We move machine bases and heavy pallets between assembly cells, through aisles where a forklift can't turn. We want a driverless mecanum wheel transfer cart with a flat deck, for our own halls and for customers with the same problem.

1. Load: 1,000 kg, spread evenly. A 1,200 x 800 mm pallet must stand fully on the flat deck.
2. Size: at most 1.7 m long, 1.25 m wide and 550 mm high, measured over everything that sticks out. It must turn on the spot in a 2.1 m aisle.
3. Mass: at most 700 kg empty, for our goods lift.
4. Speed: at least 50 m/min with full load, in any direction.
5. Running time: 3 hours on a charge, at an average draw of 1.2 kW. Our chargers are for 48 V lithium batteries and give 25 A.
6. Floor: dry indoor concrete with dips and steps of up to 5 mm. The cart must keep its course over them.
7. Route: it follows the magnetic tape and reads the floor tags that we have already laid.
8. People: it must see anyone standing or walking on any side and stop by itself. Stop buttons must be in reach from both ends and from the operator's side.
9. Operation: staff must be able to set it up at the cart, drive it by hand, and push it away when it is dead.
10. Service: battery and electrics must be reachable from above.
11. Volume and cost: 30 carts a year, at no more than EUR 20,000 each in parts and labour.
12. Maker: our own steel fabrication and machining shop. It has no five-axis machine, and tooling for the whole product may cost EUR 5,000 at most.

# The design

I start with the wheel load. I allow 590 kg for the cart, so the loaded cart weighs 1,590 kg, or 15.6 kN, and each wheel carries 3.9 kN. A mecanum cart steers by the balance of forces between its four wheels. If one wheel goes light over a dip, the cart drifts off the tape. The 5 mm floor therefore matters as much as the payload.

**Wheel size and drive**

The deck limit and the drive fix the wheel between them. A 203 mm wheel puts the axle 101 mm up, and a reducer with a 142 mm flange then hangs only 30 mm above the floor. Its rollers, scaled to match, would be about 28 mm thick at their ends, too thin for the 30 mm thrust bearings that I want in them. A 400 mm wheel lifts everything above it by 95 mm and takes a 500 mm deck past the 550 limit. I choose 305 mm.

The diagonal sets the ratio, for there two wheels must run 1.41 times as fast as the cart. A 50:1 reducer would give 57 m/min forwards but only 41 on the diagonal, so I take 35:1. At 3,000 rpm the wheel turns at 86 rpm, which is π x 0.305 x 86 = 82 m/min forwards, and 82 / 1.41 = 58 on the diagonal. The controller holds the cart to 55 in every direction, which leaves room for slip and course corrections, and the safety controller stops it above 60. I assume 4% rolling resistance for the rollers, or 0.62 kN. Starting at 0.5 m/s² adds 0.80 kN. Together that is 1.42 kN / 4 x 0.1525 = 54 N m a wheel. On the diagonal the two driving wheels need 1.42 kN / 2.83 x 0.1525 = 77 N m each, but only to start. A 750 W servo gives 2.4 x 35 x 0.94 = 79 N m rated and 237 N m peak. Its power-off brake of 4 N m holds 140 N m at the wheel.

The wheel could run on its own bearing block, but two drives stand tail to tail across the cart with only 62 mm between them. A block longer than 31 mm a side would make them meet, and it costs money. So the wheel sits on the reducer's 45 mm keyed shaft, and the reducer's bearings, rated for 14 kN radially, carry it. At the shaft's shoulder the standing load of 3.9 kN x 75 mm gives 33 MPa, and 0.6 kN sideways at the floor, in a stop at 1.5 m/s², adds 10.

**Keeping four wheels down**

Rigidly mounted wheels under a stiff frame would leave one wheel hanging over a dip. A rocking axle would need a beam with a pivot on the centre line, where the motors' tails leave only those 62 mm. I give each wheel a swing arm, hinged 180 mm from the axle, with a spring 150 mm beyond the axle.

One soft spring would sink too far under the payload, so there are two stages. A coil spring gives 82 N/mm at the wheel and carries the empty cart. After 1.4 mm an elastomer spring inside it joins in, and the rate becomes about 600 N/mm. The payload sinks the cart by about 5 mm. A 5 mm dip is shared by four springs: 600 x 5 / 4 = 0.75 kN out of 3.9. Steel stops allow 9 mm up and 10 down from the empty position.

Over such a dip a wheel carries up to 4.65 kN, and I add the 0.6 kN sideways of a stop. The payload's lean in a stop comes on top, so I keep the stresses low. The wheel stands 133 mm outboard of the hinge's middle and the spring 29 mm inboard, so the hinge takes 4.65 x 0.133 + 2.54 x 0.029 + 0.6 x 0.1525 = 0.78 kN m. Two bushes 90 mm apart share this. With half the hinge's upward load, one sees 9.8 kN, or 20 MPa on 25 x 20 mm. Arms and hinge seats are S355 plate, laser-cut, welded and then machined. Each seat is set upright and reamed with its bulkhead for two dowels, so the wheel's camber doesn't hang on bolt friction.

**Inside a wheel**

Eight barrels of 67 x 162 mm at 45 degrees make the circle. Rollers held in the middle would keep the side plates well off the floor, but each would be split and overhung. I hold them at both ends. The price is that the 290 mm plates pass 7.5 mm above the floor, and the rollers' bolts must stay as high. M10 nuts would pass little more than 5 mm up, and touch a 5 mm step met sideways, since the loaded tread sinks by about 1. M8 bolts have heads and nuts small enough to pass no lower than the plates. They still clamp each axle with 19 kN, which is 19,000 / 36.6 = 520 MPa against a yield of 1,080 in class 12.9.

With the load 5 mm inside the roller's end, a needle bearing carries 4.65 x 137 / 122 = 5.2 kN, and by my estimate 6.4 in a hard stop, against 19.6 kN static. Peak torque pushes along the roller with 237 / 0.1525 / 0.707 = 2.2 kN, so each end also has a needle thrust bearing, good for 39 kN. Seals shut the grease in. The tread is 95 Shore A polyurethane, moulded on a steel core. One mould serves all 960 rollers a year, and it is the only mould I spend tooling money on.

The side plates come in four kinds, 60 of each a year. Casting them needs four patterns. I turn them from 6061-T6 and mill the pockets on an indexing angle plate, which needs no five-axis machine. Steel plates would add some 70 kg before pocketing, and even when pocketed they would take a good part of the mass margin.

**A flat deck with a view all round**

The frame is two 60 x 100 x 4 box girders, two 8 mm bulkheads and a skirt, all S235, laser-cut or sawn and welded. The spring pushes up on the girder 392 mm beyond the bulkhead: 2.54 kN x 0.392 m = 1.0 kN m, or 32 MPa. Three 50 mm square tubes cross the girders under a 6 mm hatch. Even 1,000 kg at the middle of one tube gives 9.81 x 0.62 / 4 = 1.5 kN m, or 155 MPa against a yield of 235.

Four scanners see everything but cost twice as much as two. Two 270 degree scanners at opposite corners do it if nothing blocks them, so I leave a slot 65 mm high between skirt and deck. The wall that closes it stands back 60 mm, and each scanner's axis lies 7 mm outside the wall's planes, so it looks along both sides.

Each face has a tape sensor that reads from 20 to 40 mm above the tape. Packers set it at 35 mm empty, which leaves about 30 loaded. The tag reader sits in the middle, in a 170 mm window that keeps steel away from its coil.

The touchscreen, key switch, selectors and fifth stop button sit in a recess on one long side. The charging socket is beside them. The battery isolator and a socket that opens the brakes from a hand-held 24 V pack are on the other side.

With the load on, the rolling resistance alone is 0.62 kN, too much for two people to push. So a tapped block is welded behind the middle of each end, for an M12 eye bolt that takes 3.3 kN from a hand winch or a tug. The eye bolt is screwed in only for towing, so nothing sticks out at shin height, and a set screw keeps the thread clean.

**Supply and cables**

A 48 V, 100 Ah lithium battery stores 4.8 kWh, and three hours at 1.2 kW take 3.6. It lies low between the bulkheads. Drivers and controls sit in two trays between the girders, above the drives. Ducts run along both sides, and each motor's leads hang in a loop so that they follow the arm. In a stop the drivers ramp the motors down, then a safety controller removes torque and drops the brakes.

**Assembly and service**

The frame is welded and painted first. Drives come up from below, and hubs and wheels go on through the arches. Then come controls, trays and ducts, the deck rim, the battery, the bearers and the hatch. A wheel comes off outwards after eight screws.

**Check against the brief**

- Load: met by calculation. The pallet stands within the 1,300 x 900 hatch.
- Size: met. 1,526 mm over the stop buttons, about 1,131 over the controls, 500 high. It sweeps 1,845 mm when turning.
- Mass: met by estimate. The drawn pieces come to about 620 kg, 30 more than I allowed, which adds 2% to the wheel loads; to be weighed.
- Speed: met by calculation, with 55 m/min in every direction. The rolling resistance, and sideways running with load, are to be tested.
- Running time: met, with 25% in reserve. The socket takes the chargers' 25 A.
- Floor: wheel contact over 5 mm dips is met by calculation. So is the room over 5 mm steps, forwards and sideways: side plates and rollers' bolts pass at least 7.5 mm above the floor, and 7.5 - 1 = 6.5 once the loaded tread has sunk. Climbing such a step sideways with the load on is to be tested, once the push that it takes has been worked out against the motors' peak. Keeping the course over dips and steps is to be tested too.
- Route: on level floor the tape sensors are within their range, at 35 mm empty and about 30 loaded. Over a 5 mm dip the empty cart's stand at 35 + 5 = 40, the very end of it, so thicker packers must be worked out before release. The reader must suit the tags already laid, whose type has to be asked of the buyer. Reading is to be tested.
- People: all-round view met for people on their feet; stopping in time is to be tested. The scanners look out about 400 mm up, so they miss a person lying down or a low object. That needs a risk assessment before people share the aisle. The scanners must look out well below 200 mm, the thickness of the lying test body in ISO 3691-4; how they see past the wheels from there has to be worked out, and may cost width at the corners. The model that follows still has its scanners up there, and this holds up its release. So does their rating: ISO 3691-4 asks for performance level d, and the parts list must call for it.
- Stop buttons: there are two on each end and one on the panel, but they sit only 250 to 275 mm up, so people must bend down to them. ISO 13850 asks for at least 600 mm, which a body under 550 can't give. Whether the remote's stop makes up for that is for the risk assessment, and the buyer has yet to agree.
- Operation: the controls, a receiver for a remote and the brake release socket are there; the hand-held remote, the 24 V pack and two eye bolts are to come with each cart, but aren't in the model's parts list yet. The screen's middle is only 190 mm above the floor, so staff must crouch. The pushing force is to be tested. With the load on, a hand winch or a tug must pull the cart by an eye bolt, at either end, so a loaded cart can't be pushed away as the brief asks. This and the crouching stay open until the buyer answers.
- Service: met, but the hatch has twelve screws and weighs 55 kg, so it needs a hoist, and the middle bearer comes out before the battery. The units in the trays are reached through the hatch, but a whole tray comes out only once the bearer beside it is off, and must be shifted inwards on the way up to pass the deck rim.
- Cost: not costed. Parts and labour for 30 carts a year must be priced against the EUR 20,000 each before release. Laser-cut weldments, wheels on the reducers' shafts, machined plates without patterns and two scanners serve it.
- Shop limits: no piece needs five axes. The tooling is not costed; the roller mould and all fixtures have to be quoted first, and kept within EUR 5,000.

The body is open underneath, so the cart is for dry floors only.

design.py (build123d, millimetres) builds the pieces and their assembly, and ends with product, the parts list, where each made piece names the folder of its shop programs. Its other words: bodies: what moves as one, the first standing still; joins: how the copies of a body hold; joints: a tree, each at 0 in the pose drawn; stops: copies that meet at the end of a range; couples: gears, screws, belts and cables; rolls: how it runs on the floor; springs: their two ends; cables: drawn only; order: each copy with the way it comes from, and how far; show: about six seconds of the product at work; along: threaded on before the wire is fixed; bends: pressed aside as the other moves; carries: the load of its use; yearly: how many are made in a year; spec: the ratings, loads, sizes and flows of such a product; drives: what moves each axis; tools: tool points with their payload; tolerances: datums, sizes and fits that matter, by piece. Part 1 of 4:

FILE: design.py
"""Mecanum wheel transfer cart, 1500 x 1100 x 500, payload 1000 kg.

Sizes and places are given in the cart's own frame: X runs along it to the front, the control panel is on the -Y side,
and the origin lies on the floor under the deck's centre. PARKED turns that frame to the shop's.
"""
import math

from build123d import *


# ---------------------------------------------------------------- body
LENGTH, WIDTH, HEIGHT = 1500, 1100, 500
SKIRT_R, DECK_R = 60, 110
THIN, SHEET, PLATE, THICK = 3, 4, 6, 15  # stock thicknesses
BEND_R = 4  # inside radius of all brake bends
SKIRT_LOW, SKIRT_TOP, BAND_LOW = 45, 360, 425
WHEEL_X = 495
ARCH_W, ARCH_TOP, ARCH_R = 384, 316, 150
LINER_W, LINER_TOP = 126, 330  # the liner's crown stands back behind the arch, 16 clear of the rollers at the bump stop
NOTCH_W, NOTCH_TOP = 200, 85
HOOD_DEPTH, HOOD_ROOM = 70, 1
WALL_INSET, WALL_CUT = 60, 90  # the wall that closes the scanner slot, and its cut corners
HATCH_L, HATCH_W, HATCH_CUT, HATCH_GAP = 1300, 900, 50, 1.5
HATCH_EDGE, HATCH_PITCH_X, HATCH_PITCH_Y = 15, 500, 300
EYE_X, EYE_THREAD = 275, 6  # tapped holes for the hatch's lifting eyes, clear of the bearers; set screws plug them
SEAL_IN, SEAL_R, SEAL_SQ, SEAL_GROOVE_W, SEAL_GROOVE_DEPTH = 29, 30, 3, 5, 2.2  # IN: from the hatch's edge; the hatch squeezes its sponge cord by 27%, and still bears on steel
HATCH_LEDGE_T, HATCH_LAP, RIM_LAP = 8, 35, 10  # LAP: how far the hatch ledge reaches under the hatch, and past the wall
LENS_H, LENS_W, LENS_LEG, LENS_GAP = 25, 20, 28, 1
LENS_SCREW_IN, LENS_SCREW_LEG, LENS_CBORE = 13, 17, 4.5
GROOVE_IN, GROOVE_W, GROOVE_DEPTH = 11, 6, 14  # for the LED strip
CARRIER_W, CARRIER_HOLE = 24, 8
STOP_Y, STOP_Z = 385, 275
CUP_FLANGE, CUP_FLANGE_T, CUP_D, CUP_BORE, CUP_DEPTH, CUP_FLOOR, CUP_PCD = 94, 3, 68, 62, 26, 4, 81  # a mushroom stands 10 proud of the flange, and 5 when latched
ISOLATOR_X, RELEASE_X, SERVICE_Z = 120, -60, 220  # battery isolator and brake release socket in the far side
BAYONET_D, BAYONET_L, BAYONET_Z = 3, 18, 7  # the cross pin that keeps the isolator's key in while it is on
ISOLATOR_D, ISOLATOR_L, ISOLATOR_STUDS, ISOLATOR_STUD_H, RELEASE_THREAD, RELEASE_L = 58, 45, 30, 12, 16, 12
RECESS_W, RECESS_LOW, RECESS_TOP = 305, 103, 303
PANEL_FOOT, PANEL_LEAN = 100, 10
CHEEK_DEPTH, CHEEK_LAP = 50, 7
SCREEN_UP = 90  # along the panel, from its foot
SCREEN_W, SCREEN_H, SCREEN_T, GLASS_W, GLASS_H = 202, 148, 7, 172, 100
SCREEN_CUT_W, SCREEN_CUT_H, SCREEN_DEPTH, CLIP_X = 192, 138, 32, 60  # cut-out of a 7 inch panel
BUTTON_X, BUTTON_PITCH = 127, 60
BUTTON_HOLE, BUTTON_GRIP = 22.3, 4  # IEC 60947-5-1, 22 mm
LEGEND_W, LEGEND_H, LEGEND_T = 30, 48, 1
SOCKET_X, SOCKET_Z, SOCKET_SQ, SOCKET_D, SOCKET_PITCH = -208, 232, 30, 19, 23
POWER_PIN, POWER_PINS, PILOT_PIN, PILOT_PINS = 3, (7, -1.5), 1.5, (4, 4)  # the charging socket's contacts: diameter, then pitch and height of each pair
SCANNER_SQ, SCANNER_H, SCANNER_Z, SCANNER_IN = 48, 94, 324, 50  # IN: its axis behind the corner's face
SCANNER_PITCH = 24
BRACKET_W, BRACKET_OUT, BRACKET_H = 58, 12, 42  # OUT: how far it stands out of the corner
BRACKET_SPAN = 104  # over its ears, which lie on the ledge
BRACKET_L, BRACKET_EAR_L, BRACKET_SCREW_IN, BRACKET_PITCH = 110, 46, 75, (28, 86)
BRACKET_SLOT_W, BRACKET_SLOT_H, BRACKET_SLOT_Z = 42, 8, 20
SCANNER_NOTCH_W, SCANNER_NOTCH_LOW = 66, 320
TAPE_L, TAPE_W, TAPE_H, TAPE_IN, TAPE_PITCH = 180, 35, 32, 14, 140
TAPE_LAMP_X, TAPE_LAMP_W, TAPE_LAMP_H, TAPE_LAMP_DOWN = 55, 24, 8, 8  # the window of its indicator lamps
PACKERS, PACKER_T = 3, 6  # aluminium plates set each sensor's height: its face lies 35 above the floor, 30 under the payload, and 10 below all steel

# ---------------------------------------------------------------- frame
GIRDER_W, GIRDER_H, TUBE_WALL, TUBE_R, GIRDER_Y = 60, 100, 4, 6, 310
BULKHEAD_X, BULKHEAD_T = 245, 8
WINDOW_W, WINDOW_H = 380, 170  # lightens the bulkhead
OPENING_X, OPENING_Y, WELL_X, WELL_Y = 660, 345, 215, 475  # the ledge's opening, and its wells behind the long sides
BEARER_SQ, BEARER_L, BEARER_PITCH, BEARER_ACCESS = 50, 812, 310, 22
POST_D, POST_THREAD, POST_SPIGOT, POST_SPIGOT_H = 40, 28, 12, 3  # the spigot places a post for welding; it is tapped afterwards, spotted through the piece that it carries
BEARER_THREAD = 12  # with the bearers out, the four outer posts take DIN 580 eye bolts and lift the whole cart; jacks go under the bulkheads
PACKING_T = 1.5  # under each bearer; 0 to 3 is packed at assembly, until it stands level with the hatch ledge
RAIL_W, RAIL_H, RAIL_Y, RAIL_THREAD = 20, 40, 170, 14
TOW_L, TOW_H, TOW_T, TOW_THREAD, TOW_PLUG = 80, 30, 25, 12, 16  # a tapped block behind each end takes a DIN 580 eye bolt for towing; a set screw plugs it
FIT_UP = 0.25  # play of pieces that are slotted together for welding

# ---------------------------------------------------------------- mecanum wheel
WHEEL_R, WHEEL_W, WHEEL_Y = 152.5, 156, 472
DISC_D, DISC_T, DISC_CHAMFER = 290, 30, 3
DISH_D, DISH_DEPTH = 200, 4
HUB_PCD, DRUM_PCD, CBORE_D, HUB_CBORE, DRUM_CBORE = 104, 154, 14, 12, 9
DOWEL_D, DOWEL_SEAT, DOWEL_HOLE, DOWEL_L, DOWEL_TURN = 8, 7.98, 8.02, 24, 22.5  # tight in the drum, a push fit in the plates
DOWEL_VENT = 6.6  # the step between hole and vent shuts the dowel in
DOWEL_POSE = 135
ROLLERS, ROLLER_SKEW, ROLLER_TURN = 8, 45, 3
ROLLER_D, ROLLER_END_D, ROLLER_L = 67, 42.8, 162  # the barrels' outline makes the wheel's circle; each takes over 5 inside its end
CORE_D, CORE_BORE = 35, 25  # leaves a tread of 16 in the middle, and of 5.3 where two rollers share the load
KEYING_W, KEYING_D, KEYING_AT = 4, 32, (10, 28, 46)  # grooves that lock the tread on its core
NEEDLE_BORE, NEEDLE_D, NEEDLE_W, NEEDLE_WALL, NEEDLE_L = 20, 26, 16, 1, 13  # HK2016: bears 19.6 kN at rest, and takes 4.4 from the loaded cart, 6.4 in a hard stop
NEEDLE_SEAT, SEAT_DEPTH = 25.98, 17  # N6; the cup is pressed in flush with the shoulder, where it backs the thrust washer
THRUST_BORE, THRUST_D, THRUST_CAGE_T, THRUST_WASHER_T = 17, 30, 2, 2.75  # AXK1730 between a GS81103 and the collar: bears 39 kN at rest, and takes 2.2
THRUST_DEPTH, END_PLAY = 12, 0.2  # of the recess that holds thrust bearing and seal; the play at each end is set within the roller, whatever the plates do
COLLAR_HUB, COLLAR_FLANGE, COLLAR_FLANGE_T, ROLLER_SEAL_W = 22, 29, 2.5, 4  # a double-lip seal 22 x 30 x 4 runs on the collar, and shuts both bearings in with their grease
ROLLER_POCKETS = ((65, 66), (54, 77), (47, 82.5))  # width, and floor along the roller's axis
CRADLE_W = 22.1  # each collar lies in a cradle of its plate, into whose round end the floor presses it
NUT_POCKET_W, NUT_SEAT = 24, 91
AXLE_L, AXLE_D, AXLE_BELLY, AXLE_BORE = 171, 24, 100, 8.4  # clamped at both ends, the axle tilts 0.8 mrad at most in its needle bearings under the payload
AXLE_PLAY, AXLE_PRESS = 0.01, 0.02  # h6 and 60 HRC under the needles, m6 in the collars
AXLE_THREAD, AXLE_BOLT_L, AXLE_WASHER_D, AXLE_WASHER_T = 8, 200, 16, 1.6  # M8 keeps heads and nuts 7.5 above the floor; a 12.9 bolt and a full-height lock nut of class 10 at 28 N m clamp both plates on the axle's ends with 19 kN
SHIM_T = 0.5  # 0.2 to 0.8 is picked for each roller, so that it pushes tightly into its cradles and the bolt bends no plate
DRUM_D, DRUM_BORE, DRUM_THREAD, DOWEL_DEPTH = 168, 136, 23, 12
HUB_D, HUB_FLANGE, HUB_FLANGE_T, HUB_PILOT, HUB_PLAY, HUB_ROOM = 75, 124, 16, 4, 0.15, 60
END_WASHER_D, END_WASHER_T, END_THREAD, END_SCREW_L = 58, 14, 16, 40  # the end screw is tightened to 190 N m

# ---------------------------------------------------------------- drive
ARM_Y, ARM_T = 366, 20  # inner face of the swing arm, on which the reducer seats
REDUCER_SQ, REDUCER_FLANGE_T, REDUCER_PILOT, REDUCER_PCD, REDUCER_L, REDUCER_NOSE = 142, 15, 130, 165, 170, 30
SHAFT_D, SHAFT_L = 45, 81  # ordered to suit the wheel
KEY_W, KEY_H, KEY_L, KEY_SHAFT, KEY_HUB = 14, 9, 56, 5.5, 3.8  # DIN 6885 A
MOTOR_SQ, MOTOR_FLANGE_T, MOTOR_PILOT, MOTOR_PCD, MOTOR_SHAFT, MOTOR_SHAFT_L = 80, 10, 70, 90, 19, 35
STATOR_L, BRAKE_L, ENCODER_L, PLUG_H, POWER_PLUG = 100, 38, 27, 18, 46
RATIO, EFFICIENCY, MOTOR_RATED, MOTOR_PEAK, MOTOR_RPM = 35, 0.94, 2.4, 7.2, 3000

# ---------------------------------------------------------------- suspension
HINGE_REACH, SPRING_REACH = 180, 150  # from the axle
BUMP, DROOP = 2.8, 3.2  # degrees: 9 mm up and 10 down at the wheel, to steel stops
# The coils carry the empty cart, with 82 N/mm at a wheel. After 1.4 mm the load springs join in, and make that 600 N/mm:
# the payload sinks the cart by 5.2 mm, a dip of 5 mm changes its wheel loads of 3.9 kN by 0.7, and an arm meets its stop at 6 kN.
ARM_H, ARM_FLAT, ARM_NOSE, ARM_END_H, ARM_R = 164, 160, 38, 56, 20
BOSS_D, BOSS_PLAY, BOSS_L, BOSS_PROUD = 50, 0.08, 110, 8
BOSS_BEVEL = 6  # the boss is welded all round from both sides, each bevel filled and capped by a fillet of 5: two throats of 7.8, in which the wheel's moment swings by 13 MPa
PIN_D, PIN_PLAY, PIN_TAIL, PIN_SLOT = 25, 0.04, 14, 4
BUSH_D, BUSH_L, BUSH_FLANGE, BUSH_WALL, BUSH_PLAY = 28, 21.5, 35, 1.5, 0.5
LUG_R, LUG_H = 25, 120
SEAT_W, SEAT_H, SEAT_PITCH_Y, SEAT_PITCH_Z, SEAT_WELD_ROOM = 166, 160, 66, 120, 10  # ROOM: for the bead under the girder
SEAT_PIN_D, SEAT_PIN_L, SEAT_PIN_TIGHT, SEAT_PIN_FREE = 10, 24, 9.98, 10.02  # two dowels keep the drive's camber, and take the wheel's moment
KEEPER_W, KEEPER_H, KEEPER_PITCH = 26, 56, 32
PAD_W = 90
GUIDE_D, GUIDE_PRESS, GUIDE_BORE, SPIGOT_D, SPIGOT_H = 25, 0.04, 17, 57, 10
HOLDER_D, HOLDER_T, HOLDER_THREAD, NOSE_D, NOSE_BORE = 84, 8, 22, 55, 50  # the bore lets the load spring bulge to 47
COIL_D, COIL_WIRE, COIL_TURNS, COIL_FREE = 74, 7.5, 4.5, 110
LOAD_SPRING_D, LOAD_SPRING_BORE, LOAD_SPRING_H = 40, 13.5, 50  # ISO 10069-1: squeezed 14% under the payload, and 27% at the stop
LIMIT_D, LIMIT_L, LIMIT_THREAD, LIMIT_THREAD_L, LIMIT_WASHER_D, LIMIT_WASHER_T = 12, 100, 10, 16, 37, 3  # ISO 7379, ISO 7093

# ---------------------------------------------------------------- electrics
BATTERY_L, BATTERY_W, BATTERY_H, BATTERY_FOOT, POLE_H = 300, 520, 220, 25, 14
READER_SQ, READER_H, READER_WINDOW, READER_TONGUE = 80, 24, 170, 20  # two tongues carry the reader in a window that keeps the steel 45 from its coil
EAR, EAR_T = 14, 4  # screw lugs of the bought units
TRAY_X, TRAY_Z, TRAY_L, TRAY_W, TRAY_FLANGE, TRAY_PITCH = 485, 265, 300, 544, 55, 240
DRIVER_AT, DRIVER_L, DRIVER_W, DRIVER_H = (30, 205), 140, 90, 40
DRIVER_PORTS = {"motor": -57, "encoder": -32, "bus in": -11, "bus out": 10, "STO": 31, "supply": 57}
STRIP_H = 8  # height of plugs and terminal strips
DIN_X, DIN_L, DIN_PITCH = 85, 310, 250
DIN_W, DIN_H, DIN_T, DIN_CHANNEL = 35, 7.5, 1, 27  # EN 60715 TH 35-7.5
MODULES = {  # tray, place along the rail, width, depth, height
    "Breaker": (1, -105, 54, 80, 66), "Precharge unit": (1, -50, 45, 90, 62), "Distribution block": (1, 20, 80, 90, 42), "Converter": (1, 100, 40, 110, 76),
    "Controller": (-1, -74, 160, 100, 62), "Safety relay": (-1, 52, 90, 100, 76), "Radio receiver": (-1, 116, 36, 90, 56), "Buzzer": (-1, 144, 18, 84, 56)}
CONTACTOR_AT, CONTACTOR_D, CONTACTOR_H = (-35, -50), 60, 62
CONTACTOR_PORTS = {"line": (0, -16), "load": (0, 16), "coil": (-21, 0), "mirror": (21, 0)}
SECOND_LUG = 9  # from a main stud to the precharge lead on it
BOARD_X, BOARD_L, BOARD_W, BOARD_T, BOARD_R, BOARD_EDGE, STANDOFF_H = -25, 100, 150, 1.6, 3, 5, 10
BOARD_PLUGS = {  # middle of each socket on the interface board
    "supply": (36, 52), "relay": (36, 6), "controller": (36, -46), "release": (-17, 58),
    **{f"brake {i + 1}": (-38, 58 - 14 * i) for i in range(4)}, **{f"light {i + 1}": (-38, -16 - 14 * i) for i in range(4)},
    **{f"stop {i + 1}": (18, -4 - 13 * i) for i in range(5)}}
FRAME_GLAND, GLAND_PITCH = 12, 1.5  # EN 60423 thread
GLAND_SPANNER, GLAND_DOME, GLAND_H, GLAND_BORE = 15, 16.7, 22, 7
GROMMET_HOLE, GROMMET_BORE, GROMMET_D, GROMMET_BARB, GROMMET_LIP = 20, 15, 25, 21.6, 2  # the lights' and scanners' plugs pass through
CONDUIT_D, CONDUIT_ROOT, CONDUIT_BORE, CONDUIT_PITCH, CONDUIT_RIBS, CONDUIT_IN = 15.8, 13.6, 12, 3.5, 16, 6  # IN: how far it reaches through the wall
MOTOR_LEADS = {"motor": 9, "brake": 5, "encoder": 6}  # diameters
ENTRY_Y, ENTRY_L, ENTRY_W, ENTRY_H, ENTRY_PITCH, ENTRY_CUT_L, ENTRY_CUT_W = 97, 160, 40, 16, 144, 122, 26  # a split frame closes round a motor's leads once their plugs are through
RISER_X = -100  # where a motor's cables come up through their tray
SLACK_X, SLACK_Z = 323, 213  # the loop that lets them follow the arm
DROP_X = 625  # where a stop button's cable goes down through the ledge
LIGHT_CABLE_Z, SCANNER_CABLE_Z = 468, 378
DUCT_Y, DUCT_L, DUCT_W, DUCT_H, DUCT_T, DUCT_SLOT, DUCT_PITCH, DUCT_SCREWS = 380, 1130, 60, 50, 2, 16, 30, (-525, -285, 285, 525)
STRAP_W, STRAP_T, STRAP_Y, STRAP_Z, STRAP_TAIL = 25, 6, 120, 65, 50  # it trails on bare floor, beside the guide tape and the tags
ANTENNA_AT, ANTENNA_D, ANTENNA_H, ANTENNA_THREAD, ANTENNA_STUD = (-120, 520), 40, 15, 12, 18  # in the slot on the far side, under the scanners' plane

# ---------------------------------------------------------------- standard fasteners
CLEAR = {3: 3.4, 4: 4.5, 5: 5.5, 6: 6.6, 8: 9, 10: 11, 12: 13.5, 16: 17.5}
PITCH = {3: 0.5, 4: 0.7, 5: 0.8, 6: 1, 8: 1.25, 10: 1.5, 12: 1.75, 16: 2, 22: 1.5}
CAP_HEAD = {3: (5.5, 2.5), 4: (7, 3), 5: (8.5, 4), 6: (10, 5), 8: (13, 6), 10: (16, 8), 12: (18, 10), 16: (24, 14)}  # ISO 4762: head, key
BUTTON_HEAD = {3: (5.7, 1.65, 2), 4: (7.6, 2.2, 2.5)}  # ISO 7380: head, height, key
SINK_D = 17.92  # ISO 10642 M8

# ---------------------------------------------------------------- worked out
SKIRT_X, SKIRT_Y = LENGTH / 2 - SKIRT_R, WIDTH / 2 - SKIRT_R  # centres of the corners
DECK_X, DECK_Y = LENGTH / 2 - DECK_R, WIDTH / 2 - DECK_R
INNER_X, INNER_Y = LENGTH / 2 - SHEET, WIDTH / 2 - SHEET
WALL_X, WALL_Y, WALL_TOP = LENGTH / 2 - WALL_INSET, WIDTH / 2 - WALL_INSET, HEIGHT - PLATE - HATCH_LEDGE_T
GIRDER_TOP = SKIRT_TOP - SHEET
GIRDER_LOW = GIRDER_TOP - GIRDER_H
FLOOR_TOP = SKIRT_LOW + SHEET
TOW_Z = GIRDER_TOP - TOW_H / 2
BEARER_LOW = HEIGHT - PLATE - BEARER_SQ
ROLLER_CIRCLE = WHEEL_R - ROLLER_D / 2
THRUST_Z = ROLLER_L / 2 - THRUST_DEPTH
NEEDLE_Z, RACE_Z = THRUST_Z - NEEDLE_W, THRUST_Z + THRUST_WASHER_T + THRUST_CAGE_T + END_PLAY
COLLAR_L = AXLE_L / 2 - RACE_Z
DRUM_L = WHEEL_W - 2 * DISC_T
HUB_Y = ARM_Y + REDUCER_NOSE + 1
HUB_L = WHEEL_Y + DRUM_L / 2 + HUB_PILOT - HUB_Y
HUB_SEAT = SHAFT_L + 1  # the end washer draws the hub against the shaft's shoulder
MOTOR_Y = ARM_Y - REDUCER_L
MOTOR_PLUGS = {"motor": POWER_PLUG, "brake": STATOR_L + BRAKE_L / 2, "encoder": STATOR_L + BRAKE_L + ENCODER_L / 2}  # behind the flange
HINGE_X, SPRING_X, LEVER = WHEEL_X - HINGE_REACH, WHEEL_X + SPRING_REACH, HINGE_REACH + SPRING_REACH
BOSS_Y = ARM_Y + ARM_T + BOSS_PROUD - BOSS_L / 2
FORK = BOSS_L + 2 * (BUSH_WALL + BUSH_PLAY)
SEAT_X, SEAT_Z = BULKHEAD_X + BULKHEAD_T, GIRDER_LOW - SEAT_WELD_ROOM - SEAT_H / 2
LUG_L = HINGE_X - SEAT_X - THICK
PIN_L = FORK + 2 * THICK + PIN_TAIL + 1
KEEPER_X = PIN_D / 2 - PIN_SLOT + 0.2 + KEEPER_W / 2  # from the pin's axis
PAD_TOP = WHEEL_R + THICK / 2
COIL_FITTED = GIRDER_LOW - HOLDER_T - PAD_TOP
NOSE_Z = round(PAD_TOP + SPIGOT_H + (LEVER + NOSE_D / 2) * math.sin(math.radians(BUMP)), 1)
LIMIT_Z = round(PAD_TOP - THICK - (LEVER + LIMIT_WASHER_D / 2) * math.tan(math.radians(DROOP)) - LIMIT_WASHER_T, 1)
HOLDER_H, NOSE_DEPTH = GIRDER_LOW - NOSE_Z, LIMIT_Z + LIMIT_L - NOSE_Z
BATTERY_Z = FLOOR_TOP + RAIL_H
BATTERY_PITCH = BATTERY_L + BATTERY_FOOT
SIDES = (-1, 1)
CORNERS = [(1, -1), (1, 1), (-1, 1), (-1, -1)]
CORNER_NAMES = ["front right", "front left", "rear left", "rear right"]
UP = (Align.CENTER, Align.CENTER, Align.MIN)
DOWN = (Align.CENTER, Align.CENTER, Align.MAX)


def polar(radius, angle):
    return radius * math.cos(math.radians(angle)), radius * math.sin(math.radians(angle))


def circle_of(diameter, count, start=0):
    return [polar(diameter / 2, start + 360 * k / count) for k in range(count)]


def grid(dx, dy, x=0, y=0):
    return [(x + i * dx / 2, y + j * dy / 2) for i in SIDES for j in SIDES]


def octagon(length, width, cut):
    x, y = length / 2, width / 2
    return [(x, y - cut), (x - cut, y), (cut - x, y), (-x, y - cut), (-x, cut - y), (cut - x, -y), (x - cut, -y), (x, cut - y)]


def folded(plane, middle, radius=BEND_R, thickness=THIN):
    """The section of a bent sheet, from the corners of its middle line."""
    with BuildSketch(plane) as section:
        with BuildLine():
            FilletPolyline(*middle, radius=radius + thickness / 2)
        trace(line_width=thickness)
    return section.sketch


def half_section(*points):
    """The half section of a turned piece, as (diameter, z)."""
    with BuildSketch(Plane.XZ) as section:
        Polygon(*[(d / 2, z) for d, z in points], align=None)
    return section.sketch


HATCH_SCREWS = [(k * HATCH_PITCH_X, s * (HATCH_W / 2 - HATCH_EDGE)) for s in SIDES for k in (-1, 0, 1)] + [(s * (HATCH_L / 2 - HATCH_EDGE), k * HATCH_PITCH_Y) for s in SIDES for k in (-1, 0, 1)]
RIM_POSTS = grid(2 * BULKHEAD_X + BULKHEAD_T, HATCH_W - 2 * HATCH_EDGE)
BEARER_POSTS = [(k * BEARER_PITCH, s * GIRDER_Y) for k in (-1, 0, 1) for s in SIDES]
TRAY_SCREWS = grid(TRAY_PITCH, 2 * GIRDER_Y)
LENS_SCREWS = [(DECK_R - LENS_SCREW_IN, -LENS_SCREW_LEG), (-LENS_SCREW_LEG, DECK_R - LENS_SCREW_IN)]
DRIVER_SCREWS = [p for s in SIDES for p in grid(DRIVER_L + EAR, DRIVER_W - 2 * EAR, DRIVER_AT[0], s * DRIVER_AT[1])]
DIN_SCREWS = [(DIN_X, s * DIN_PITCH / 2) for s in SIDES]
CONTACTOR_SCREWS = [(CONTACTOR_AT[0], CONTACTOR_AT[1] + s * (CONTACTOR_D + EAR) / 2) for s in SIDES]
BOARD_HOLES = [(i * (BOARD_L / 2 - BOARD_EDGE), j * (BOARD_W / 2 - BOARD_EDGE)) for i in SIDES for j in (-1, 0, 1)]
READER_SCREWS = [(0, s * (READER_SQ + EAR) / 2) for s in SIDES]
ENTRY_SCREWS = [(RISER_X, s * ENTRY_Y + k * ENTRY_PITCH / 2) for s in SIDES for k in SIDES]
SEAT_PINS = [(0, s * SEAT_PITCH_Z / 2) for s in SIDES]
BRACKET_SCREWS = grid(*BRACKET_PITCH, SCANNER_IN - BRACKET_SCREW_IN)
BUTTONS = [(s * BUTTON_X, k * BUTTON_PITCH) for s in SIDES for k in (1, 0, -1)]
PANEL_FACE = Plane((0, *polar(SCREEN_UP, 90 - PANEL_LEAN)), x_dir=(1, 0, 0), z_dir=(0, *polar(1, 180 - PANEL_LEAN)))


# ================================================================ frame and skirt
def make_girder():
    with BuildPart() as girder:
        with BuildSketch(Plane.YZ):
            RectangleRounded(GIRDER_W, GIRDER_H, TUBE_R)
            RectangleRounded(GIRDER_W - 2 * TUBE_WALL, GIRDER_H - 2 * TUBE_WALL, TUBE_R - TUBE_WALL, mode=Mode.SUBTRACT)
        extrude(amount=INNER_X, both=True)
        with Locations(*[(x, 0, GIRDER_H / 2) for x in girder_holes()]):
            Hole(4 / 2, 2 * TUBE_WALL)
        with Locations(*[(k * BEARER_PITCH, 0, GIRDER_H / 2) for k in (-1, 0, 1)]):
            Hole(POST_SPIGOT / 2 + FIT_UP, 2 * TUBE_WALL)
    return girder.part


def girder_holes():
    return [s * TRAY_X + k * TRAY_PITCH / 2 for s in SIDES for k in SIDES]


def make_bulkhead():
    with BuildPart() as bulkhead:
        with BuildSketch():
            with Locations((0, (SKIRT_LOW + GIRDER_TOP) / 2)):
                Rectangle(2 * INNER_Y, GIRDER_TOP - SKIRT_LOW)
                RectangleRounded(WINDOW_W, WINDOW_H, 30, mode=Mode.SUBTRACT)
            with Locations(*[(s * GIRDER_Y, GIRDER_TOP) for s in SIDES]):
                Rectangle(GIRDER_W + 2 * FIT_UP, 2 * GIRDER_H, mode=Mode.SUBTRACT)
            with Locations(*[p for s in SIDES for p in grid(SEAT_PITCH_Y, SEAT_PITCH_Z, s * BOSS_Y, SEAT_Z)]):
                Circle(CLEAR[12] / 2, mode=Mode.SUBTRACT)
            with Locations(*[(s * BOSS_Y + y, SEAT_Z + z) for s in SIDES for y, z in SEAT_PINS]):
                Circle(SEAT_PIN_FREE / 2, mode=Mode.SUBTRACT)
            with Locations(*[(s * STRAP_Y, STRAP_Z) for s in SIDES]):
                Circle(6 / 2, mode=Mode.SUBTRACT)  # earth points
        extrude(amount=BULKHEAD_T)
    return bulkhead.part


def make_floor_plate():
    with BuildPart() as floor:
        with BuildSketch():
            Rectangle(2 * BULKHEAD_X, 2 * INNER_Y)
            with Locations(*[(0, s * INNER_Y) for s in SIDES]):
                Rectangle(NOTCH_W + 2 * (SHEET + HOOD_ROOM), 2 * (HOOD_DEPTH + HOOD_ROOM), mode=Mode.SUBTRACT)
            RectangleRounded(READER_WINDOW, READER_WINDOW, 10, mode=Mode.SUBTRACT)
            with Locations(*[(0, s * (READER_WINDOW + READER_SQ) / 4) for s in SIDES]):
                Rectangle(READER_TONGUE, (READER_WINDOW - READER_SQ) / 2)
            with Locations(*READER_SCREWS):
                Circle(4 / 2, mode=Mode.SUBTRACT)
        extrude(amount=SHEET)
    return floor.part


def make_battery_rail():
    with BuildPart() as rail:
        with BuildSketch(Plane.YZ):
            Rectangle(RAIL_W, RAIL_H)
        extrude(amount=BULKHEAD_X, both=True)
        with Locations(*[(s * BATTERY_PITCH / 2, 0, RAIL_H / 2) for s in SIDES]):
            Hole(6 / 2, RAIL_THREAD)
    return rail.part


def make_tow_block():
    """Welded to end skirt and ledge; z = 0 is the skirt's inside."""
    with BuildPart() as block:
        Box(TOW_L, TOW_H, TOW_T, align=DOWN)
        Hole(TOW_THREAD / 2)
    return block.part


def side_skirt(with_panel):
    """A long side, from the crown of one arch to the crown of the other."""
    with BuildPart() as skirt:
        with BuildSketch():
            with Locations((0, (SKIRT_LOW + SKIRT_TOP) / 2)):
                Rectangle(2 * WHEEL_X, SKIRT_TOP - SKIRT_LOW)
            with Locations(*[(s * WHEEL_X, 0) for s in SIDES]):
                RectangleRounded(ARCH_W, 2 * ARCH_TOP, ARCH_R, mode=Mode.SUBTRACT)
            RectangleRounded(NOTCH_W, 2 * NOTCH_TOP, BEND_R, mode=Mode.SUBTRACT)
            if with_panel:
                with Locations((0, (RECESS_LOW + RECESS_TOP) / 2)):
                    Rectangle(RECESS_W, RECESS_TOP - RECESS_LOW, mode=Mode.SUBTRACT)
                with Locations((SOCKET_X, SOCKET_Z)):
                    Circle(SOCKET_D / 2 + 0.25, mode=Mode.SUBTRACT)
                    with GridLocations(SOCKET_PITCH, SOCKET_PITCH, 2, 2):
                        Circle(3 / 2, mode=Mode.SUBTRACT)
            else:
                with Locations((-ISOLATOR_X, SERVICE_Z)):
                    Circle(CUP_D / 2 + 0.5, mode=Mode.SUBTRACT)
                    with Locations(*circle_of(CUP_PCD, 4, 45)):
                        Circle(4 / 2, mode=Mode.SUBTRACT)
                with Locations((-RELEASE_X, SERVICE_Z)):
                    Circle(RELEASE_THREAD / 2, mode=Mode.SUBTRACT)
        extrude(amount=SHEET)
    return skirt.part


def make_panel_skirt():
    return side_skirt(True)


def make_side_skirt():
    return side_skirt(False)  # the far side


def make_end_skirt():
    with BuildPart() as skirt:
        with BuildSketch(Plane.XY.offset(SKIRT_LOW)):
            RectangleRounded(LENGTH, WIDTH, SKIRT_R)
            RectangleRounded(2 * INNER_X, 2 * INNER_Y, SKIRT_R - SHEET, mode=Mode.SUBTRACT)
            split(bisect_by=Plane.YZ.offset(WHEEL_X))
        extrude(amount=SKIRT_TOP - SKIRT_LOW)
        with BuildSketch(Plane.XZ):
            with Locations((WHEEL_X, 0)):
                RectangleRounded(ARCH_W, 2 * ARCH_TOP, ARCH_R)
        extrude(amount=WIDTH, both=True, mode=Mode.SUBTRACT)
        with BuildSketch(Plane.YZ.offset(INNER_X)):
            RectangleRounded(NOTCH_W, 2 * NOTCH_TOP, BEND_R)
            with Locations((0, TOW_Z)):
                Circle(CLEAR[TOW_THREAD] / 2)
            with Locations(*[(s * STOP_Y, STOP_Z) for s in SIDES]):
                Circle(CUP_D / 2 + 0.5)
                with Locations(*circle_of(CUP_PCD, 4, 45)):
                    Circle(4 / 2)
        extrude(amount=SHEET, mode=Mode.SUBTRACT)
        half = math.degrees(math.asin(SCANNER_NOTCH_W / 2 / SKIRT_R))
        with BuildSketch(Plane((SKIRT_X, -SKIRT_Y, SCANNER_NOTCH_LOW))):
            Polygon((0, 0), polar(2 * SKIRT_R, -45 - half), polar(2 * SKIRT_R, -45 + half), align=None)
        extrude(amount=SKIRT_TOP - SCANNER_NOTCH_LOW, mode=Mode.SUBTRACT)
    return skirt.part


def make_arch_liner():
    half, top = ARCH_W / 2 + THIN / 2, LINER_TOP + THIN / 2
    with BuildPart() as liner:
        extrude(folded(Plane.XZ, [(-half, SKIRT_LOW), (-half, top), (half, top), (half, SKIRT_LOW)], ARCH_R), amount=LINER_W / 2, both=True)
    return liner.part


def make_sensor_hood():
    half, top = NOTCH_W / 2 + SHEET / 2, NOTCH_TOP + SHEET / 2
    with BuildPart() as hood:
        extrude(folded(Plane.XZ, [(-half, SKIRT_LOW), (-half, top), (half, top), (half, SKIRT_LOW)], thickness=SHEET), amount=HOOD_DEPTH, dir=(0, 1, 0))
        with Locations(*[(x, y, NOTCH_TOP + SHEET) for x, y in hood_holes()]):
            Hole(4 / 2, SHEET)
    return hood.part


def hood_holes():
    return [(s * TAPE_PITCH / 2, TAPE_IN - SHEET + TAPE_W / 2) for s in SIDES]


def make_panel_cheek():
    with BuildPart() as cheek:
        with BuildSketch():
            Rectangle(CHEEK_DEPTH, RECESS_TOP + THIN - PANEL_FOOT + 2 * CHEEK_LAP, align=(Align.MIN, Align.MIN))
            fillet(vertices().group_by(Axis.X)[-1], 6)
        extrude(amount=THIN)
    return cheek.part


def make_control_panel():
    foot = polar(THIN / 2, -PANEL_LEAN)
    top = RECESS_TOP - PANEL_FOOT + THIN / 2
    knee = foot[0] + (top - foot[1]) * math.tan(math.radians(PANEL_LEAN))
    with BuildPart() as panel:
        extrude(folded(Plane.YZ, [foot, (knee, top), (0, top)]), amount=RECESS_W / 2, both=True)
        with BuildSketch(PANEL_FACE):
            RectangleRounded(SCREEN_CUT_W, SCREEN_CUT_H, 1.5)
            with Locations(*BUTTONS):
                Circle(BUTTON_HOLE / 2)
        extrude(amount=-THIN, mode=Mode.SUBTRACT)
    return panel.part


def make_ledge():
    with BuildPart() as ledge:
        with BuildSketch():
            RectangleRounded(2 * INNER_X, 2 * INNER_Y, SKIRT_R - SHEET)
            RectangleRounded(2 * OPENING_X, 2 * OPENING_Y, 20, mode=Mode.SUBTRACT)
            RectangleRounded(2 * WELL_X, 2 * WELL_Y, 20, mode=Mode.SUBTRACT)
            with Locations(*[Location((s * SKIRT_X, -s * SKIRT_Y), 45 - s * 90) * Pos(SKIRT_R - SCANNER_IN, 0) for s in SIDES]):
                with Locations((SCANNER_IN, 0)):
                    RectangleRounded(2 * (BRACKET_L - BRACKET_OUT + 3), SCANNER_NOTCH_W, 3, mode=Mode.SUBTRACT)
                with Locations(*BRACKET_SCREWS):
                    Circle(4 / 2, mode=Mode.SUBTRACT)
            with Locations(*grid(2 * DROP_X, 2 * STOP_Y)):
                Circle(FRAME_GLAND / 2, mode=Mode.SUBTRACT)
            with Locations(*duct_screws()):
                Circle(4 / 2, mode=Mode.SUBTRACT)
            with Locations(*RIM_POSTS):
                Circle(POST_SPIGOT / 2 + FIT_UP, mode=Mode.SUBTRACT)
            with Locations(ANTENNA_AT):
                Circle(CLEAR[ANTENNA_THREAD] / 2, mode=Mode.SUBTRACT)
        extrude(amount=SHEET)
    return ledge.part


def duct_screws():
    return [(x, s * DUCT_Y) for s in SIDES for x in DUCT_SCREWS]


def wall_corner(sx, sy, z):
    """The outside of a cut corner of the slot wall."""
    inset = WALL_CUT / 2 + THIN / 2 * (1 - math.sqrt(0.5))
    return Plane((sx * (WALL_X - inset), sy * (WALL_Y - inset), z), x_dir=(0, 0, 1), z_dir=(sx, sy, 0))


def make_slot_wall():
    x, y = WALL_X - THIN / 2, WALL_Y - THIN / 2
    with BuildPart() as wall:
        middle = [(0, -y), (x - WALL_CUT, -y), (x, WALL_CUT - y), (x, y - WALL_CUT), (x - WALL_CUT, y), (0, y)]
        extrude(folded(Plane.XY.offset(SKIRT_TOP), middle), amount=WALL_TOP - SKIRT_TOP, dir=(0, 0, 1))
        with Locations(wall_corner(1, -1, SCANNER_CABLE_Z), wall_corner(1, -1, LIGHT_CABLE_Z), wall_corner(1, 1, LIGHT_CABLE_Z)):
            Hole(GROMMET_HOLE / 2, 2 * THIN)
    return wall.part


def post(height, thread):
    with BuildPart() as bar:
        Cylinder(POST_D / 2, height, align=UP)
        Cylinder(POST_SPIGOT / 2, POST_SPIGOT_H, align=DOWN)
        chamfer(bar.edges().group_by(Axis.Z)[0], 0.5)
        with Locations((0, 0, height)):
            Hole(thread / 2, POST_THREAD)
    return bar.part


def make_bearer_post():
    return post(BEARER_LOW - PACKING_T - GIRDER_TOP, BEARER_THREAD)


def make_rim_post():
    return post(WALL_TOP - SKIRT_TOP, 8)


def make_bearer():
    with BuildPart() as bearer:
        with BuildSketch(Plane.XZ):
            RectangleRounded(BEARER_SQ, BEARER_SQ, TUBE_R)
            RectangleRounded(BEARER_SQ - 2 * TUBE_WALL, BEARER_SQ - 2 * TUBE_WALL, TUBE_R - TUBE_WALL, mode=Mode.SUBTRACT)
        extrude(amount=BEARER_L / 2, both=True)
        with Locations(*[(0, s * GIRDER_Y, BEARER_SQ / 2) for s in SIDES]):
            CounterBoreHole(CLEAR[BEARER_THREAD] / 2, BEARER_ACCESS / 2, 2 * TUBE_WALL)
    return bearer.part


def make_bearer_plug():
    with BuildPart() as plug:
        with BuildSketch():
            RectangleRounded(BEARER_SQ, BEARER_SQ, TUBE_R)
        extrude(amount=TUBE_WALL)
        chamfer(plug.edges().group_by(Axis.Z)[-1], 1.5)
        with BuildSketch():
            RectangleRounded(BEARER_SQ - 2 * TUBE_WALL, BEARER_SQ - 2 * TUBE_WALL, TUBE_R - TUBE_WALL)
            Rectangle(BEARER_SQ - 3 * TUBE_WALL, BEARER_SQ - 3 * TUBE_WALL, mode=Mode.SUBTRACT)
        extrude(amount=-16)  # its ribs are drawn as pressed flat
    return plug.part


# ================================================================ deck
def make_deck_rim():
    with BuildPart() as rim:
        with BuildSketch():
            RectangleRounded(2 * INNER_X, 2 * INNER_Y, DECK_R - SHEET)
            Polygon(*octagon(HATCH_L + 2 * HATCH_GAP, HATCH_W + 2 * HATCH_GAP, HATCH_CUT + 1), align=None, mode=Mode.SUBTRACT)
        extrude(amount=PLATE)
    return rim.part


def make_deck_band():
    with BuildPart() as band:
        with BuildSketch():
            RectangleRounded(LENGTH, WIDTH, DECK_R)
            RectangleRounded(2 * INNER_X, 2 * INNER_Y, DECK_R - SHEET, mode=Mode.SUBTRACT)
            split(bisect_by=Plane.YZ)
        extrude(amount=HEIGHT - BAND_LOW)
        with Locations(*[(LENGTH / 2, s * WIDTH / 2, 0) for s in SIDES]):
            Box(2 * (DECK_R + LENS_LEG), 2 * (DECK_R + LENS_LEG), LENS_H, align=UP, mode=Mode.SUBTRACT)
    return band.part


def seal_outline(inset):
    """The hatch's outline, drawn in by SEAL_IN and that much more."""
    depth = SEAL_IN + inset
    with BuildSketch() as outline:
        Polygon(*octagon(HATCH_L - 2 * depth, HATCH_W - 2 * depth, HATCH_CUT - depth * (2 - math.sqrt(2))), align=None)
        fillet(vertices(), SEAL_R - inset)
    return outline.sketch


def seal_band(width, z):
    outside, inside = seal_outline(-width / 2), seal_outline(width / 2)
    with BuildSketch(Plane.XY.offset(z)) as band:
        add(outside)
        add(inside, mode=Mode.SUBTRACT)
    return band.sketch


def make_hatch_seal():
    with BuildPart() as seal:
        extrude(seal_band(SEAL_SQ, 0), amount=SEAL_SQ, dir=(0, 0, 1))
    return seal.part


def make_hatch_ledge():
    with BuildPart() as ledge:
        with BuildSketch():
            Polygon(*octagon(2 * (WALL_X + RIM_LAP), 2 * (WALL_Y + RIM_LAP), WALL_CUT + RIM_LAP / 2), align=None)
            Polygon(*octagon(HATCH_L - 2 * HATCH_LAP, HATCH_W - 2 * HATCH_LAP, HATCH_CUT - HATCH_LAP / 2), align=None, mode=Mode.SUBTRACT)
        extrude(amount=HATCH_LEDGE_T)
        extrude(seal_band(SEAL_GROOVE_W, HATCH_LEDGE_T), amount=SEAL_GROOVE_DEPTH, dir=(0, 0, -1), mode=Mode.SUBTRACT)
        with Locations(*[(x, y, HATCH_LEDGE_T) for x, y in HATCH_SCREWS]):
            Hole(8 / 2)
        with Locations(*[(x, y, HATCH_LEDGE_T) for x, y in RIM_POSTS]):
            CounterSinkHole(CLEAR[8] / 2, SINK_D / 2, counter_sink_angle=90)
    return ledge.part


def make_hatch():
    with BuildPart() as hatch:
        with BuildSketch():
            Polygon(*octagon(HATCH_L, HATCH_W, HATCH_CUT), align=None)
        extrude(amount=PLATE)
        with Locations(*[(x, y, PLATE) for x, y in HATCH_SCREWS]):
            CounterSinkHole(CLEAR[8] / 2, SINK_D / 2, counter_sink_angle=90)
        with Locations(*[(s * EYE_X, 0, PLATE) for s in SIDES]):
            Hole(EYE_THREAD / 2)
    return hatch.part


def corner_strip(radius, width, leg):
    """A strip that follows a corner of the deck, about the corner's centre."""
    middle = radius - width / 2
    return folded(Plane.XY, [(middle, -leg), (middle, middle), (-leg, middle)], radius - width, width)


def make_lens_carrier():
    with BuildPart() as carrier:
        extrude(corner_strip(DECK_R - SHEET, CARRIER_W, LENS_LEG), amount=SHEET, dir=(0, 0, 1))
        with Locations(*LENS_SCREWS):
            Hole(4 / 2)
        with Locations(polar(DECK_R - GROOVE_IN - 1.5, 45)):
            Hole(CARRIER_HOLE / 2)
    return carrier.part


def make_corner_lens():
    with BuildPart() as lens:
        extrude(corner_strip(DECK_R, LENS_W, LENS_LEG - LENS_GAP), amount=LENS_H, dir=(0, 0, 1))
        with BuildSketch(Plane.XY.offset(LENS_H)):
            SlotArc(Edge.make_circle(DECK_R - GROOVE_IN, start_angle=-3, end_angle=93), GROOVE_W)
        extrude(amount=-GROOVE_DEPTH, mode=Mode.SUBTRACT)
        with Locations(*[Location((x, y, 0), (180, 0, 0)) for x, y in LENS_SCREWS]):
            CounterBoreHole(5 / 2, 8 / 2, LENS_CBORE, LENS_H)  # loose holes: acrylic grows more than steel
    return lens.part


def make_led_strip():
    with BuildPart() as strip:
        with BuildSketch(Plane.XZ):
            with Locations((DECK_R - GROOVE_IN - GROOVE_W / 2, LENS_H - GROOVE_DEPTH)):
                Rectangle(3, 12, align=(Align.MIN, Align.MIN))
        revolve(axis=Axis.Z, revolution_arc=90)
    return strip.part


# ================================================================ mecanum wheel
def roller_frame(angle, hand=1):
    """A roller's place in its wheel: Z along its axis, X away from the wheel's axis."""
    return Rot(Z=angle) * Pos(ROLLER_CIRCLE, 0, 0) * Rot(X=-hand * ROLLER_SKEW)


def cradle_floor(face):
    """Along the roller's axis; the inner plate also takes the shim."""
    return AXLE_L / 2 + (SHIM_T if face < 0 else 0)


def roller_pocket(face):
    """What a side plate gives up to one roller end, its collar and its nut; all these pockets are open to the rim."""
    with BuildPart() as pocket:
        for width, floor in (*ROLLER_POCKETS, (CRADLE_W, cradle_floor(face))):
            with BuildSketch(Plane.XY.offset(floor)):
                SlotCenterPoint((width / 2, 0), (0, 0), width)
            extrude(amount=-floor / 2 - 5)
        with Locations((0, 0, ROLLER_L / 2)):
            Cylinder(AXLE_BORE / 2, NUT_SEAT - ROLLER_L / 2, align=UP)
        with BuildSketch(Plane.XY.offset(NUT_SEAT)):
            SlotCenterPoint((NUT_POCKET_W, 0), (0, 0), NUT_POCKET_W)
        extrude(amount=2 * NUT_POCKET_W)
    return pocket.part


def plate_blank(face):
    """A side plate as turned, with the origin at the wheel's centre. face: 1 outer, -1 inner."""
    low, top, floor = DRUM_L / 2, WHEEL_W / 2, WHEEL_W / 2 - DISH_DEPTH
    rim = [(DISC_D - 2, low), (DISC_D, low + 1), (DISC_D, top - DISC_CHAMFER), (DISC_D - 2 * DISC_CHAMFER, top)]
    if face > 0:
        middle = [(DISH_D, top), (DISH_D - 2 * DISH_DEPTH, floor), (0, floor), (0, low + HUB_PILOT), (HUB_FLANGE, low + HUB_PILOT), (HUB_FLANGE, low + 0.5), (HUB_FLANGE + 1, low)]
    else:
        middle = [(DRUM_BORE + 2, top), (DRUM_BORE, top - 1), (DRUM_BORE, low + 1), (DRUM_BORE + 2, low)]
    with BuildPart() as blank:
        revolve(half_section(*rim, *middle), Axis.Z)
    return blank.part


def wheel_plate(face):
    """A right-hand side plate."""
    blank, pocket, floor = plate_blank(face), roller_pocket(face), WHEEL_W / 2 - DISH_DEPTH
    with BuildPart() as plate:
        add(blank)
        with Locations(*[roller_frame(face * ROLLER_TURN + 360 * k / ROLLERS) for k in range(ROLLERS)]):
            add(pocket, mode=Mode.SUBTRACT)
        with Locations((0, 0, floor)):
            for circle, depth in ((DRUM_PCD, DRUM_CBORE), (HUB_PCD, HUB_CBORE)) if face > 0 else ():
                with Locations(*circle_of(circle, 8)):
                    CounterBoreHole(CLEAR[8] / 2, CBORE_D / 2, depth, DISC_T)
        with Locations(*[(x, y, DRUM_L / 2) for x, y in circle_of(DRUM_PCD, 2, face * DOWEL_TURN)]):
            Hole(DOWEL_HOLE / 2, DOWEL_DEPTH + 2)
            Hole(DOWEL_VENT / 2, DISC_T)
        if face < 0:
            with Locations(*[(x, y, DRUM_L / 2) for x, y in circle_of(DRUM_PCD, 8)]):
                Hole(8 / 2, DRUM_THREAD)
    return plate.part


def make_outer_plate_rh():
    return wheel_plate(1)


def make_inner_plate_rh():
    return wheel_plate(-1)


def make_outer_plate_lh():
    with BuildPart() as plate:
        add(wheel_plate(1))
        mirror(about=Plane.XZ, mode=Mode.REPLACE)
    return plate.part


def make_inner_plate_lh():
    with BuildPart() as plate:
        add(wheel_plate(-1))
        mirror(about=Plane.XZ, mode=Mode.REPLACE)
    return plate.part


def make_wheel_drum():
    with BuildPart() as drum:
        Cylinder(DRUM_D / 2, DRUM_L)
        Hole(DRUM_BORE / 2)
        chamfer(drum.edges().filter_by(GeomType.CIRCLE), 1)
        with Locations(*circle_of(DRUM_PCD, 8, -DOWEL_TURN)):
            Hole(CLEAR[8] / 2)
        with Locations(*[(x, y, s * DRUM_L / 2) for x, y in circle_of(DRUM_PCD, 2) for s in SIDES]):
            Cylinder(DOWEL_SEAT / 2, 2 * (DOWEL_DEPTH + 2), mode=Mode.SUBTRACT)
    return drum.part


def make_wheel_hub():
    flange, back = HUB_FLANGE - HUB_PLAY, HUB_L - HUB_FLANGE_T
    with BuildPart() as hub:
        revolve(half_section((SHAFT_D + 2, 0), (HUB_D - 2, 0), (HUB_D, 1), (HUB_D, back - 3), (HUB_D + 6, back), (flange - 2, back), (flange, back + 1), (flange, HUB_L - 1), (flange - 2, HUB_L),
                             (HUB_ROOM + 2, HUB_L), (HUB_ROOM, HUB_L - 1), (HUB_ROOM, HUB_SEAT), (SHAFT_D, HUB_SEAT), (SHAFT_D, 1)), Axis.Z)
        Box(SHAFT_D / 2 + KEY_HUB, KEY_W, HUB_SEAT, align=(Align.MIN, Align.CENTER, Align.MIN), mode=Mode.SUBTRACT)  # DIN 6885 keyway
        with Locations(*[(x, y, HUB_L) for x, y in circle_of(HUB_PCD, 8)]):
            Hole(8 / 2, HUB_FLANGE_T)
    return hub.part


def make_end_washer():
    with BuildPart() as disc:
        Cylinder(END_WASHER_D / 2, END_WASHER_T, align=UP)
        chamfer(disc.edges().filter_by(GeomType.CIRCLE), 1)
        Hole(CLEAR[END_THREAD] / 2)
    return disc.part


def barrel():
    middle, end, half = ROLLER_D / 2, ROLLER_END_D / 2, ROLLER_L / 2
    with BuildSketch(Plane.XZ) as section:
        with BuildLine():
            ThreePointArc((end, -half), (middle, 0), (end, half))
            Polyline((end, half), (0, half), (0, -half), (end, -half))
        make_face()
    return section.sketch


def core_outside():
    grooves = [(d, z + k * KEYING_W / 2) for z in KEYING_AT for d, k in ((CORE_D, -1), (KEYING_D, -1), (KEYING_D, 1), (CORE_D, 1))]
    half = [*grooves, (CORE_D, ROLLER_L / 2), (0, ROLLER_L / 2)]
    return half_section(*[(d, -z) for d, z in reversed(half)], *half)

def make_roller_core():
    end, floor = ROLLER_L / 2, THRUST_Z - SEAT_DEPTH
    bore = [(THRUST_D + 0.5, end), (THRUST_D, end - 0.7), (THRUST_D, THRUST_Z), (NEEDLE_SEAT + 0.5, THRUST_Z), (NEEDLE_SEAT, THRUST_Z - 1), (NEEDLE_SEAT, floor), (CORE_BORE, floor)]
    with BuildPart() as core:
        revolve(core_outside(), Axis.Z)
        revolve(half_section((0, end), *bore, *[(d, -z) for d, z in reversed(bore)], (0, -end)), Axis.Z, mode=Mode.SUBTRACT)
    return core.part


def make_roller_tread():
    with BuildPart() as tread:
        revolve(barrel(), Axis.Z)
        revolve(core_outside(), Axis.Z, mode=Mode.SUBTRACT)
    return tread.part


def axle_ends(stock=0):
    """From the axle's belly to its tip: the needles' race, then the collar's seat. stock: what is left on for grinding."""
    race, seat, tip = NEEDLE_BORE - AXLE_PLAY + 2 * stock, THRUST_BORE + AXLE_PRESS + 2 * stock, AXLE_L / 2 + stock
    return [(AXLE_D, AXLE_BELLY / 2), (race, NEEDLE_Z), (race, THRUST_Z - 1.3), (seat, THRUST_Z - 0.3), (seat, tip - 0.8), (seat - 0.8, tip), (AXLE_BORE, tip)]


def axle_section(stock=0):
    end = axle_ends(stock)
    return half_section(*[(d, -z) for d, z in reversed(end)], *end)


def make_roller_axle():
    with BuildPart() as axle:
        revolve(axle_section(), Axis.Z)
    return axle.part


def collar_section(stock=0):
    """z = 0 is the thrust bearing's raceway. stock: what is left on for grinding."""
    bore, hub, low, top = THRUST_BORE - 2 * stock, COLLAR_HUB + 2 * stock, -stock, COLLAR_L + stock
    lead, edge = 0.8 + 3 * stock, 0.3 + 2 * stock  # lead-ins for the seal and the axle, and the bore's broken edge
    return half_section((bore + lead, low), (COLLAR_FLANGE, low), (COLLAR_FLANGE, COLLAR_FLANGE_T), (COLLAR_HUB + 1, COLLAR_FLANGE_T), (hub, COLLAR_FLANGE_T + 0.5 - stock),
                        (hub, top - lead), (hub - lead, top), (bore + 2 * edge, top), (bore, top - edge), (bore, low + lead))


def make_thrust_collar():
    """Pressed on flush with the axle's end. It is raceway, seal land and the axle's foot in the plate."""
    with BuildPart() as collar:
        revolve(collar_section(), Axis.Z)
    return collar.part


def ring(bore, outside, height):
    with BuildPart() as part:
        Cylinder(outside / 2, height, align=UP)
        Hole(bore / 2)
    return part.part


def make_needle_cage():
    return ring(NEEDLE_BORE, NEEDLE_D - 2 * NEEDLE_WALL - 0.1, NEEDLE_L)  # the needles are drawn as one ring


def make_needle_cup():
    with BuildPart() as cup:
        Cylinder(NEEDLE_D / 2, NEEDLE_W, align=UP)
        chamfer(cup.edges().filter_by(GeomType.CIRCLE), 0.3)
        Hole(NEEDLE_BORE / 2 + 0.5)
        with Locations((0, 0, NEEDLE_W / 2)):
            Cylinder(NEEDLE_D / 2 - NEEDLE_WALL, NEEDLE_L + 0.2, mode=Mode.SUBTRACT)
    return cup.part


def make_thrust_cage():
    return ring(THRUST_BORE + 0.2, THRUST_D - 0.4, THRUST_CAGE_T)  # with its needles


def make_thrust_washer():
    return ring(THRUST_BORE + 1, THRUST_D - 0.1, THRUST_WASHER_T)


def make_roller_seal():
    """z = 0 is the air side; the lips are drawn as they sit on the collar."""
    d, w = COLLAR_HUB, ROLLER_SEAL_W
    with BuildPart() as seal:
        revolve(half_section((d + 2, 0), (THRUST_D, 0), (THRUST_D, 0.5 - w), (THRUST_D - 0.6, -w), (THRUST_D - 2.4, -w), (THRUST_D - 2.4, -1.4), (d + 3, -1.4), (d + 1.4, 0.8 - w), (d, 0.8 - w), (d, 1.1 - w), (d + 1.4, -1.4), (d, -0.7), (d, -0.4)), Axis.Z)
    return seal.part


def make_axle_nut():
    with BuildPart() as nut:  # ISO 7040 M8, class 10
        with BuildSketch():
            RegularPolygon(13 / 2, 6, major_radius=False, rotation=30)
        extrude(amount=9.3)
        revolve(half_section((0, 0), (13, 0), (15.1, 0.8), (15.1, 6), (13, 6.8), (12.2, 6.8), (12.2, 8.4), (10.4, 9.3), (0, 9.3)), Axis.Z, mode=Mode.INTERSECT)
        Hole(AXLE_THREAD / 2)
    return nut.part


def dowel(d, length):
    with BuildPart() as pin:
        Cylinder(d / 2, length, align=UP)
        chamfer(pin.edges().filter_by(GeomType.CIRCLE), d / 10)
    return pin.part


# ================================================================ bought drive: the origins lie on the mounting faces, Z points to the wheel
def make_reducer_housing():
    with BuildPart() as housing:
        with BuildSketch():
            RectangleRounded(REDUCER_SQ, REDUCER_SQ, 12)
        extrude(amount=-REDUCER_FLANGE_T)
        revolve(half_section((0, REDUCER_NOSE), (88, REDUCER_NOSE), (90, 15), (REDUCER_PILOT - 2, 15), (REDUCER_PILOT - 0.04, 14), (REDUCER_PILOT - 0.04, 0), (138, 0), (138, -95), (120, -100), (120, -135), (0, -135)), Axis.Z)
        with BuildSketch(Plane.XY.offset(-135)):
            RectangleRounded(96, 96, 14)  # motor adapter
        extrude(amount=135 - REDUCER_L)
        revolve(half_section((0, REDUCER_NOSE), (55.1, REDUCER_NOSE), (55.1, -30), (112, -30), (112, -88), (96, -88), (96, -122), (40.1, -122), (40.1, 4 - REDUCER_L), (MOTOR_PILOT, 4 - REDUCER_L), (MOTOR_PILOT, -REDUCER_L), (0, -REDUCER_L)), Axis.Z, mode=Mode.SUBTRACT)
        with Locations(*circle_of(REDUCER_PCD, 4, 45)):
            Hole(CLEAR[12] / 2, REDUCER_FLANGE_T)
        with Locations(*[(x, y, -REDUCER_L) for x, y in circle_of(MOTOR_PCD, 4, 45)]):
            Cylinder(6 / 2, 14, align=UP, mode=Mode.SUBTRACT)
    return housing.part


def make_reducer_output():
    shoulder = HUB_Y - ARM_Y
    tip = shoulder + SHAFT_L
    with BuildPart() as output:
        revolve(half_section((0, tip), (SHAFT_D - 2, tip), (SHAFT_D - 0.02, tip - 1), (SHAFT_D - 0.02, shoulder), (55, shoulder), (55, -30.1), (108, -30.1), (108, -87.9), (31, -87.9), (31, -50), (0, -50)), Axis.Z)  # shaft and planet carrier
        with BuildSketch(Plane.YZ.offset(SHAFT_D / 2 - KEY_SHAFT)):
            with Locations((0, shoulder + SHAFT_L / 2)):
                SlotOverall(KEY_L, KEY_W, rotation=90)
        extrude(amount=KEY_H, mode=Mode.SUBTRACT)
        with Locations((0, 0, tip)):
            Hole(END_THREAD / 2, 36)
    return output.part


def make_reducer_input():
    with BuildPart() as sun:
        revolve(half_section((0, -50.5), (30, -50.5), (30, -88.4), (90, -88.4), (90, -121.9), (40, -121.9), (40, 6 - REDUCER_L), (MOTOR_SHAFT, 6 - REDUCER_L), (MOTOR_SHAFT, MOTOR_SHAFT_L + 2 - REDUCER_L), (0, MOTOR_SHAFT_L + 2 - REDUCER_L)), Axis.Z)  # sun, first stage and input sleeve
        with Locations((0, 0, -REDUCER_L)):
            Box(MOTOR_SHAFT / 2 + 2.8, 6, MOTOR_SHAFT_L + 2, align=(Align.MIN, Align.CENTER, Align.MIN), mode=Mode.SUBTRACT)
    return sun.part


def make_hub_key():
    with BuildPart() as key:
        with BuildSketch():
            SlotOverall(KEY_L, KEY_W)
        extrude(amount=KEY_H)
        chamfer(key.edges().group_by(Axis.Z)[0] + key.edges().group_by(Axis.Z)[-1], 0.5)
    return key.part


def motor_section(start, length, plug, plug_d):
    """A length of the motor's case, with its socket toward the hinge."""
    with BuildPart() as case:
        with BuildSketch(Plane.XY.offset(-start)):
            Polygon(*octagon(MOTOR_SQ, MOTOR_SQ, 25), align=None)
        extrude(amount=-length)
        with BuildSketch(Plane.YZ.offset(-MOTOR_SQ / 2)):
            with Locations((0, -MOTOR_PLUGS[plug])):
                Circle(plug_d / 2)
        extrude(amount=-PLUG_H)
    return case.part
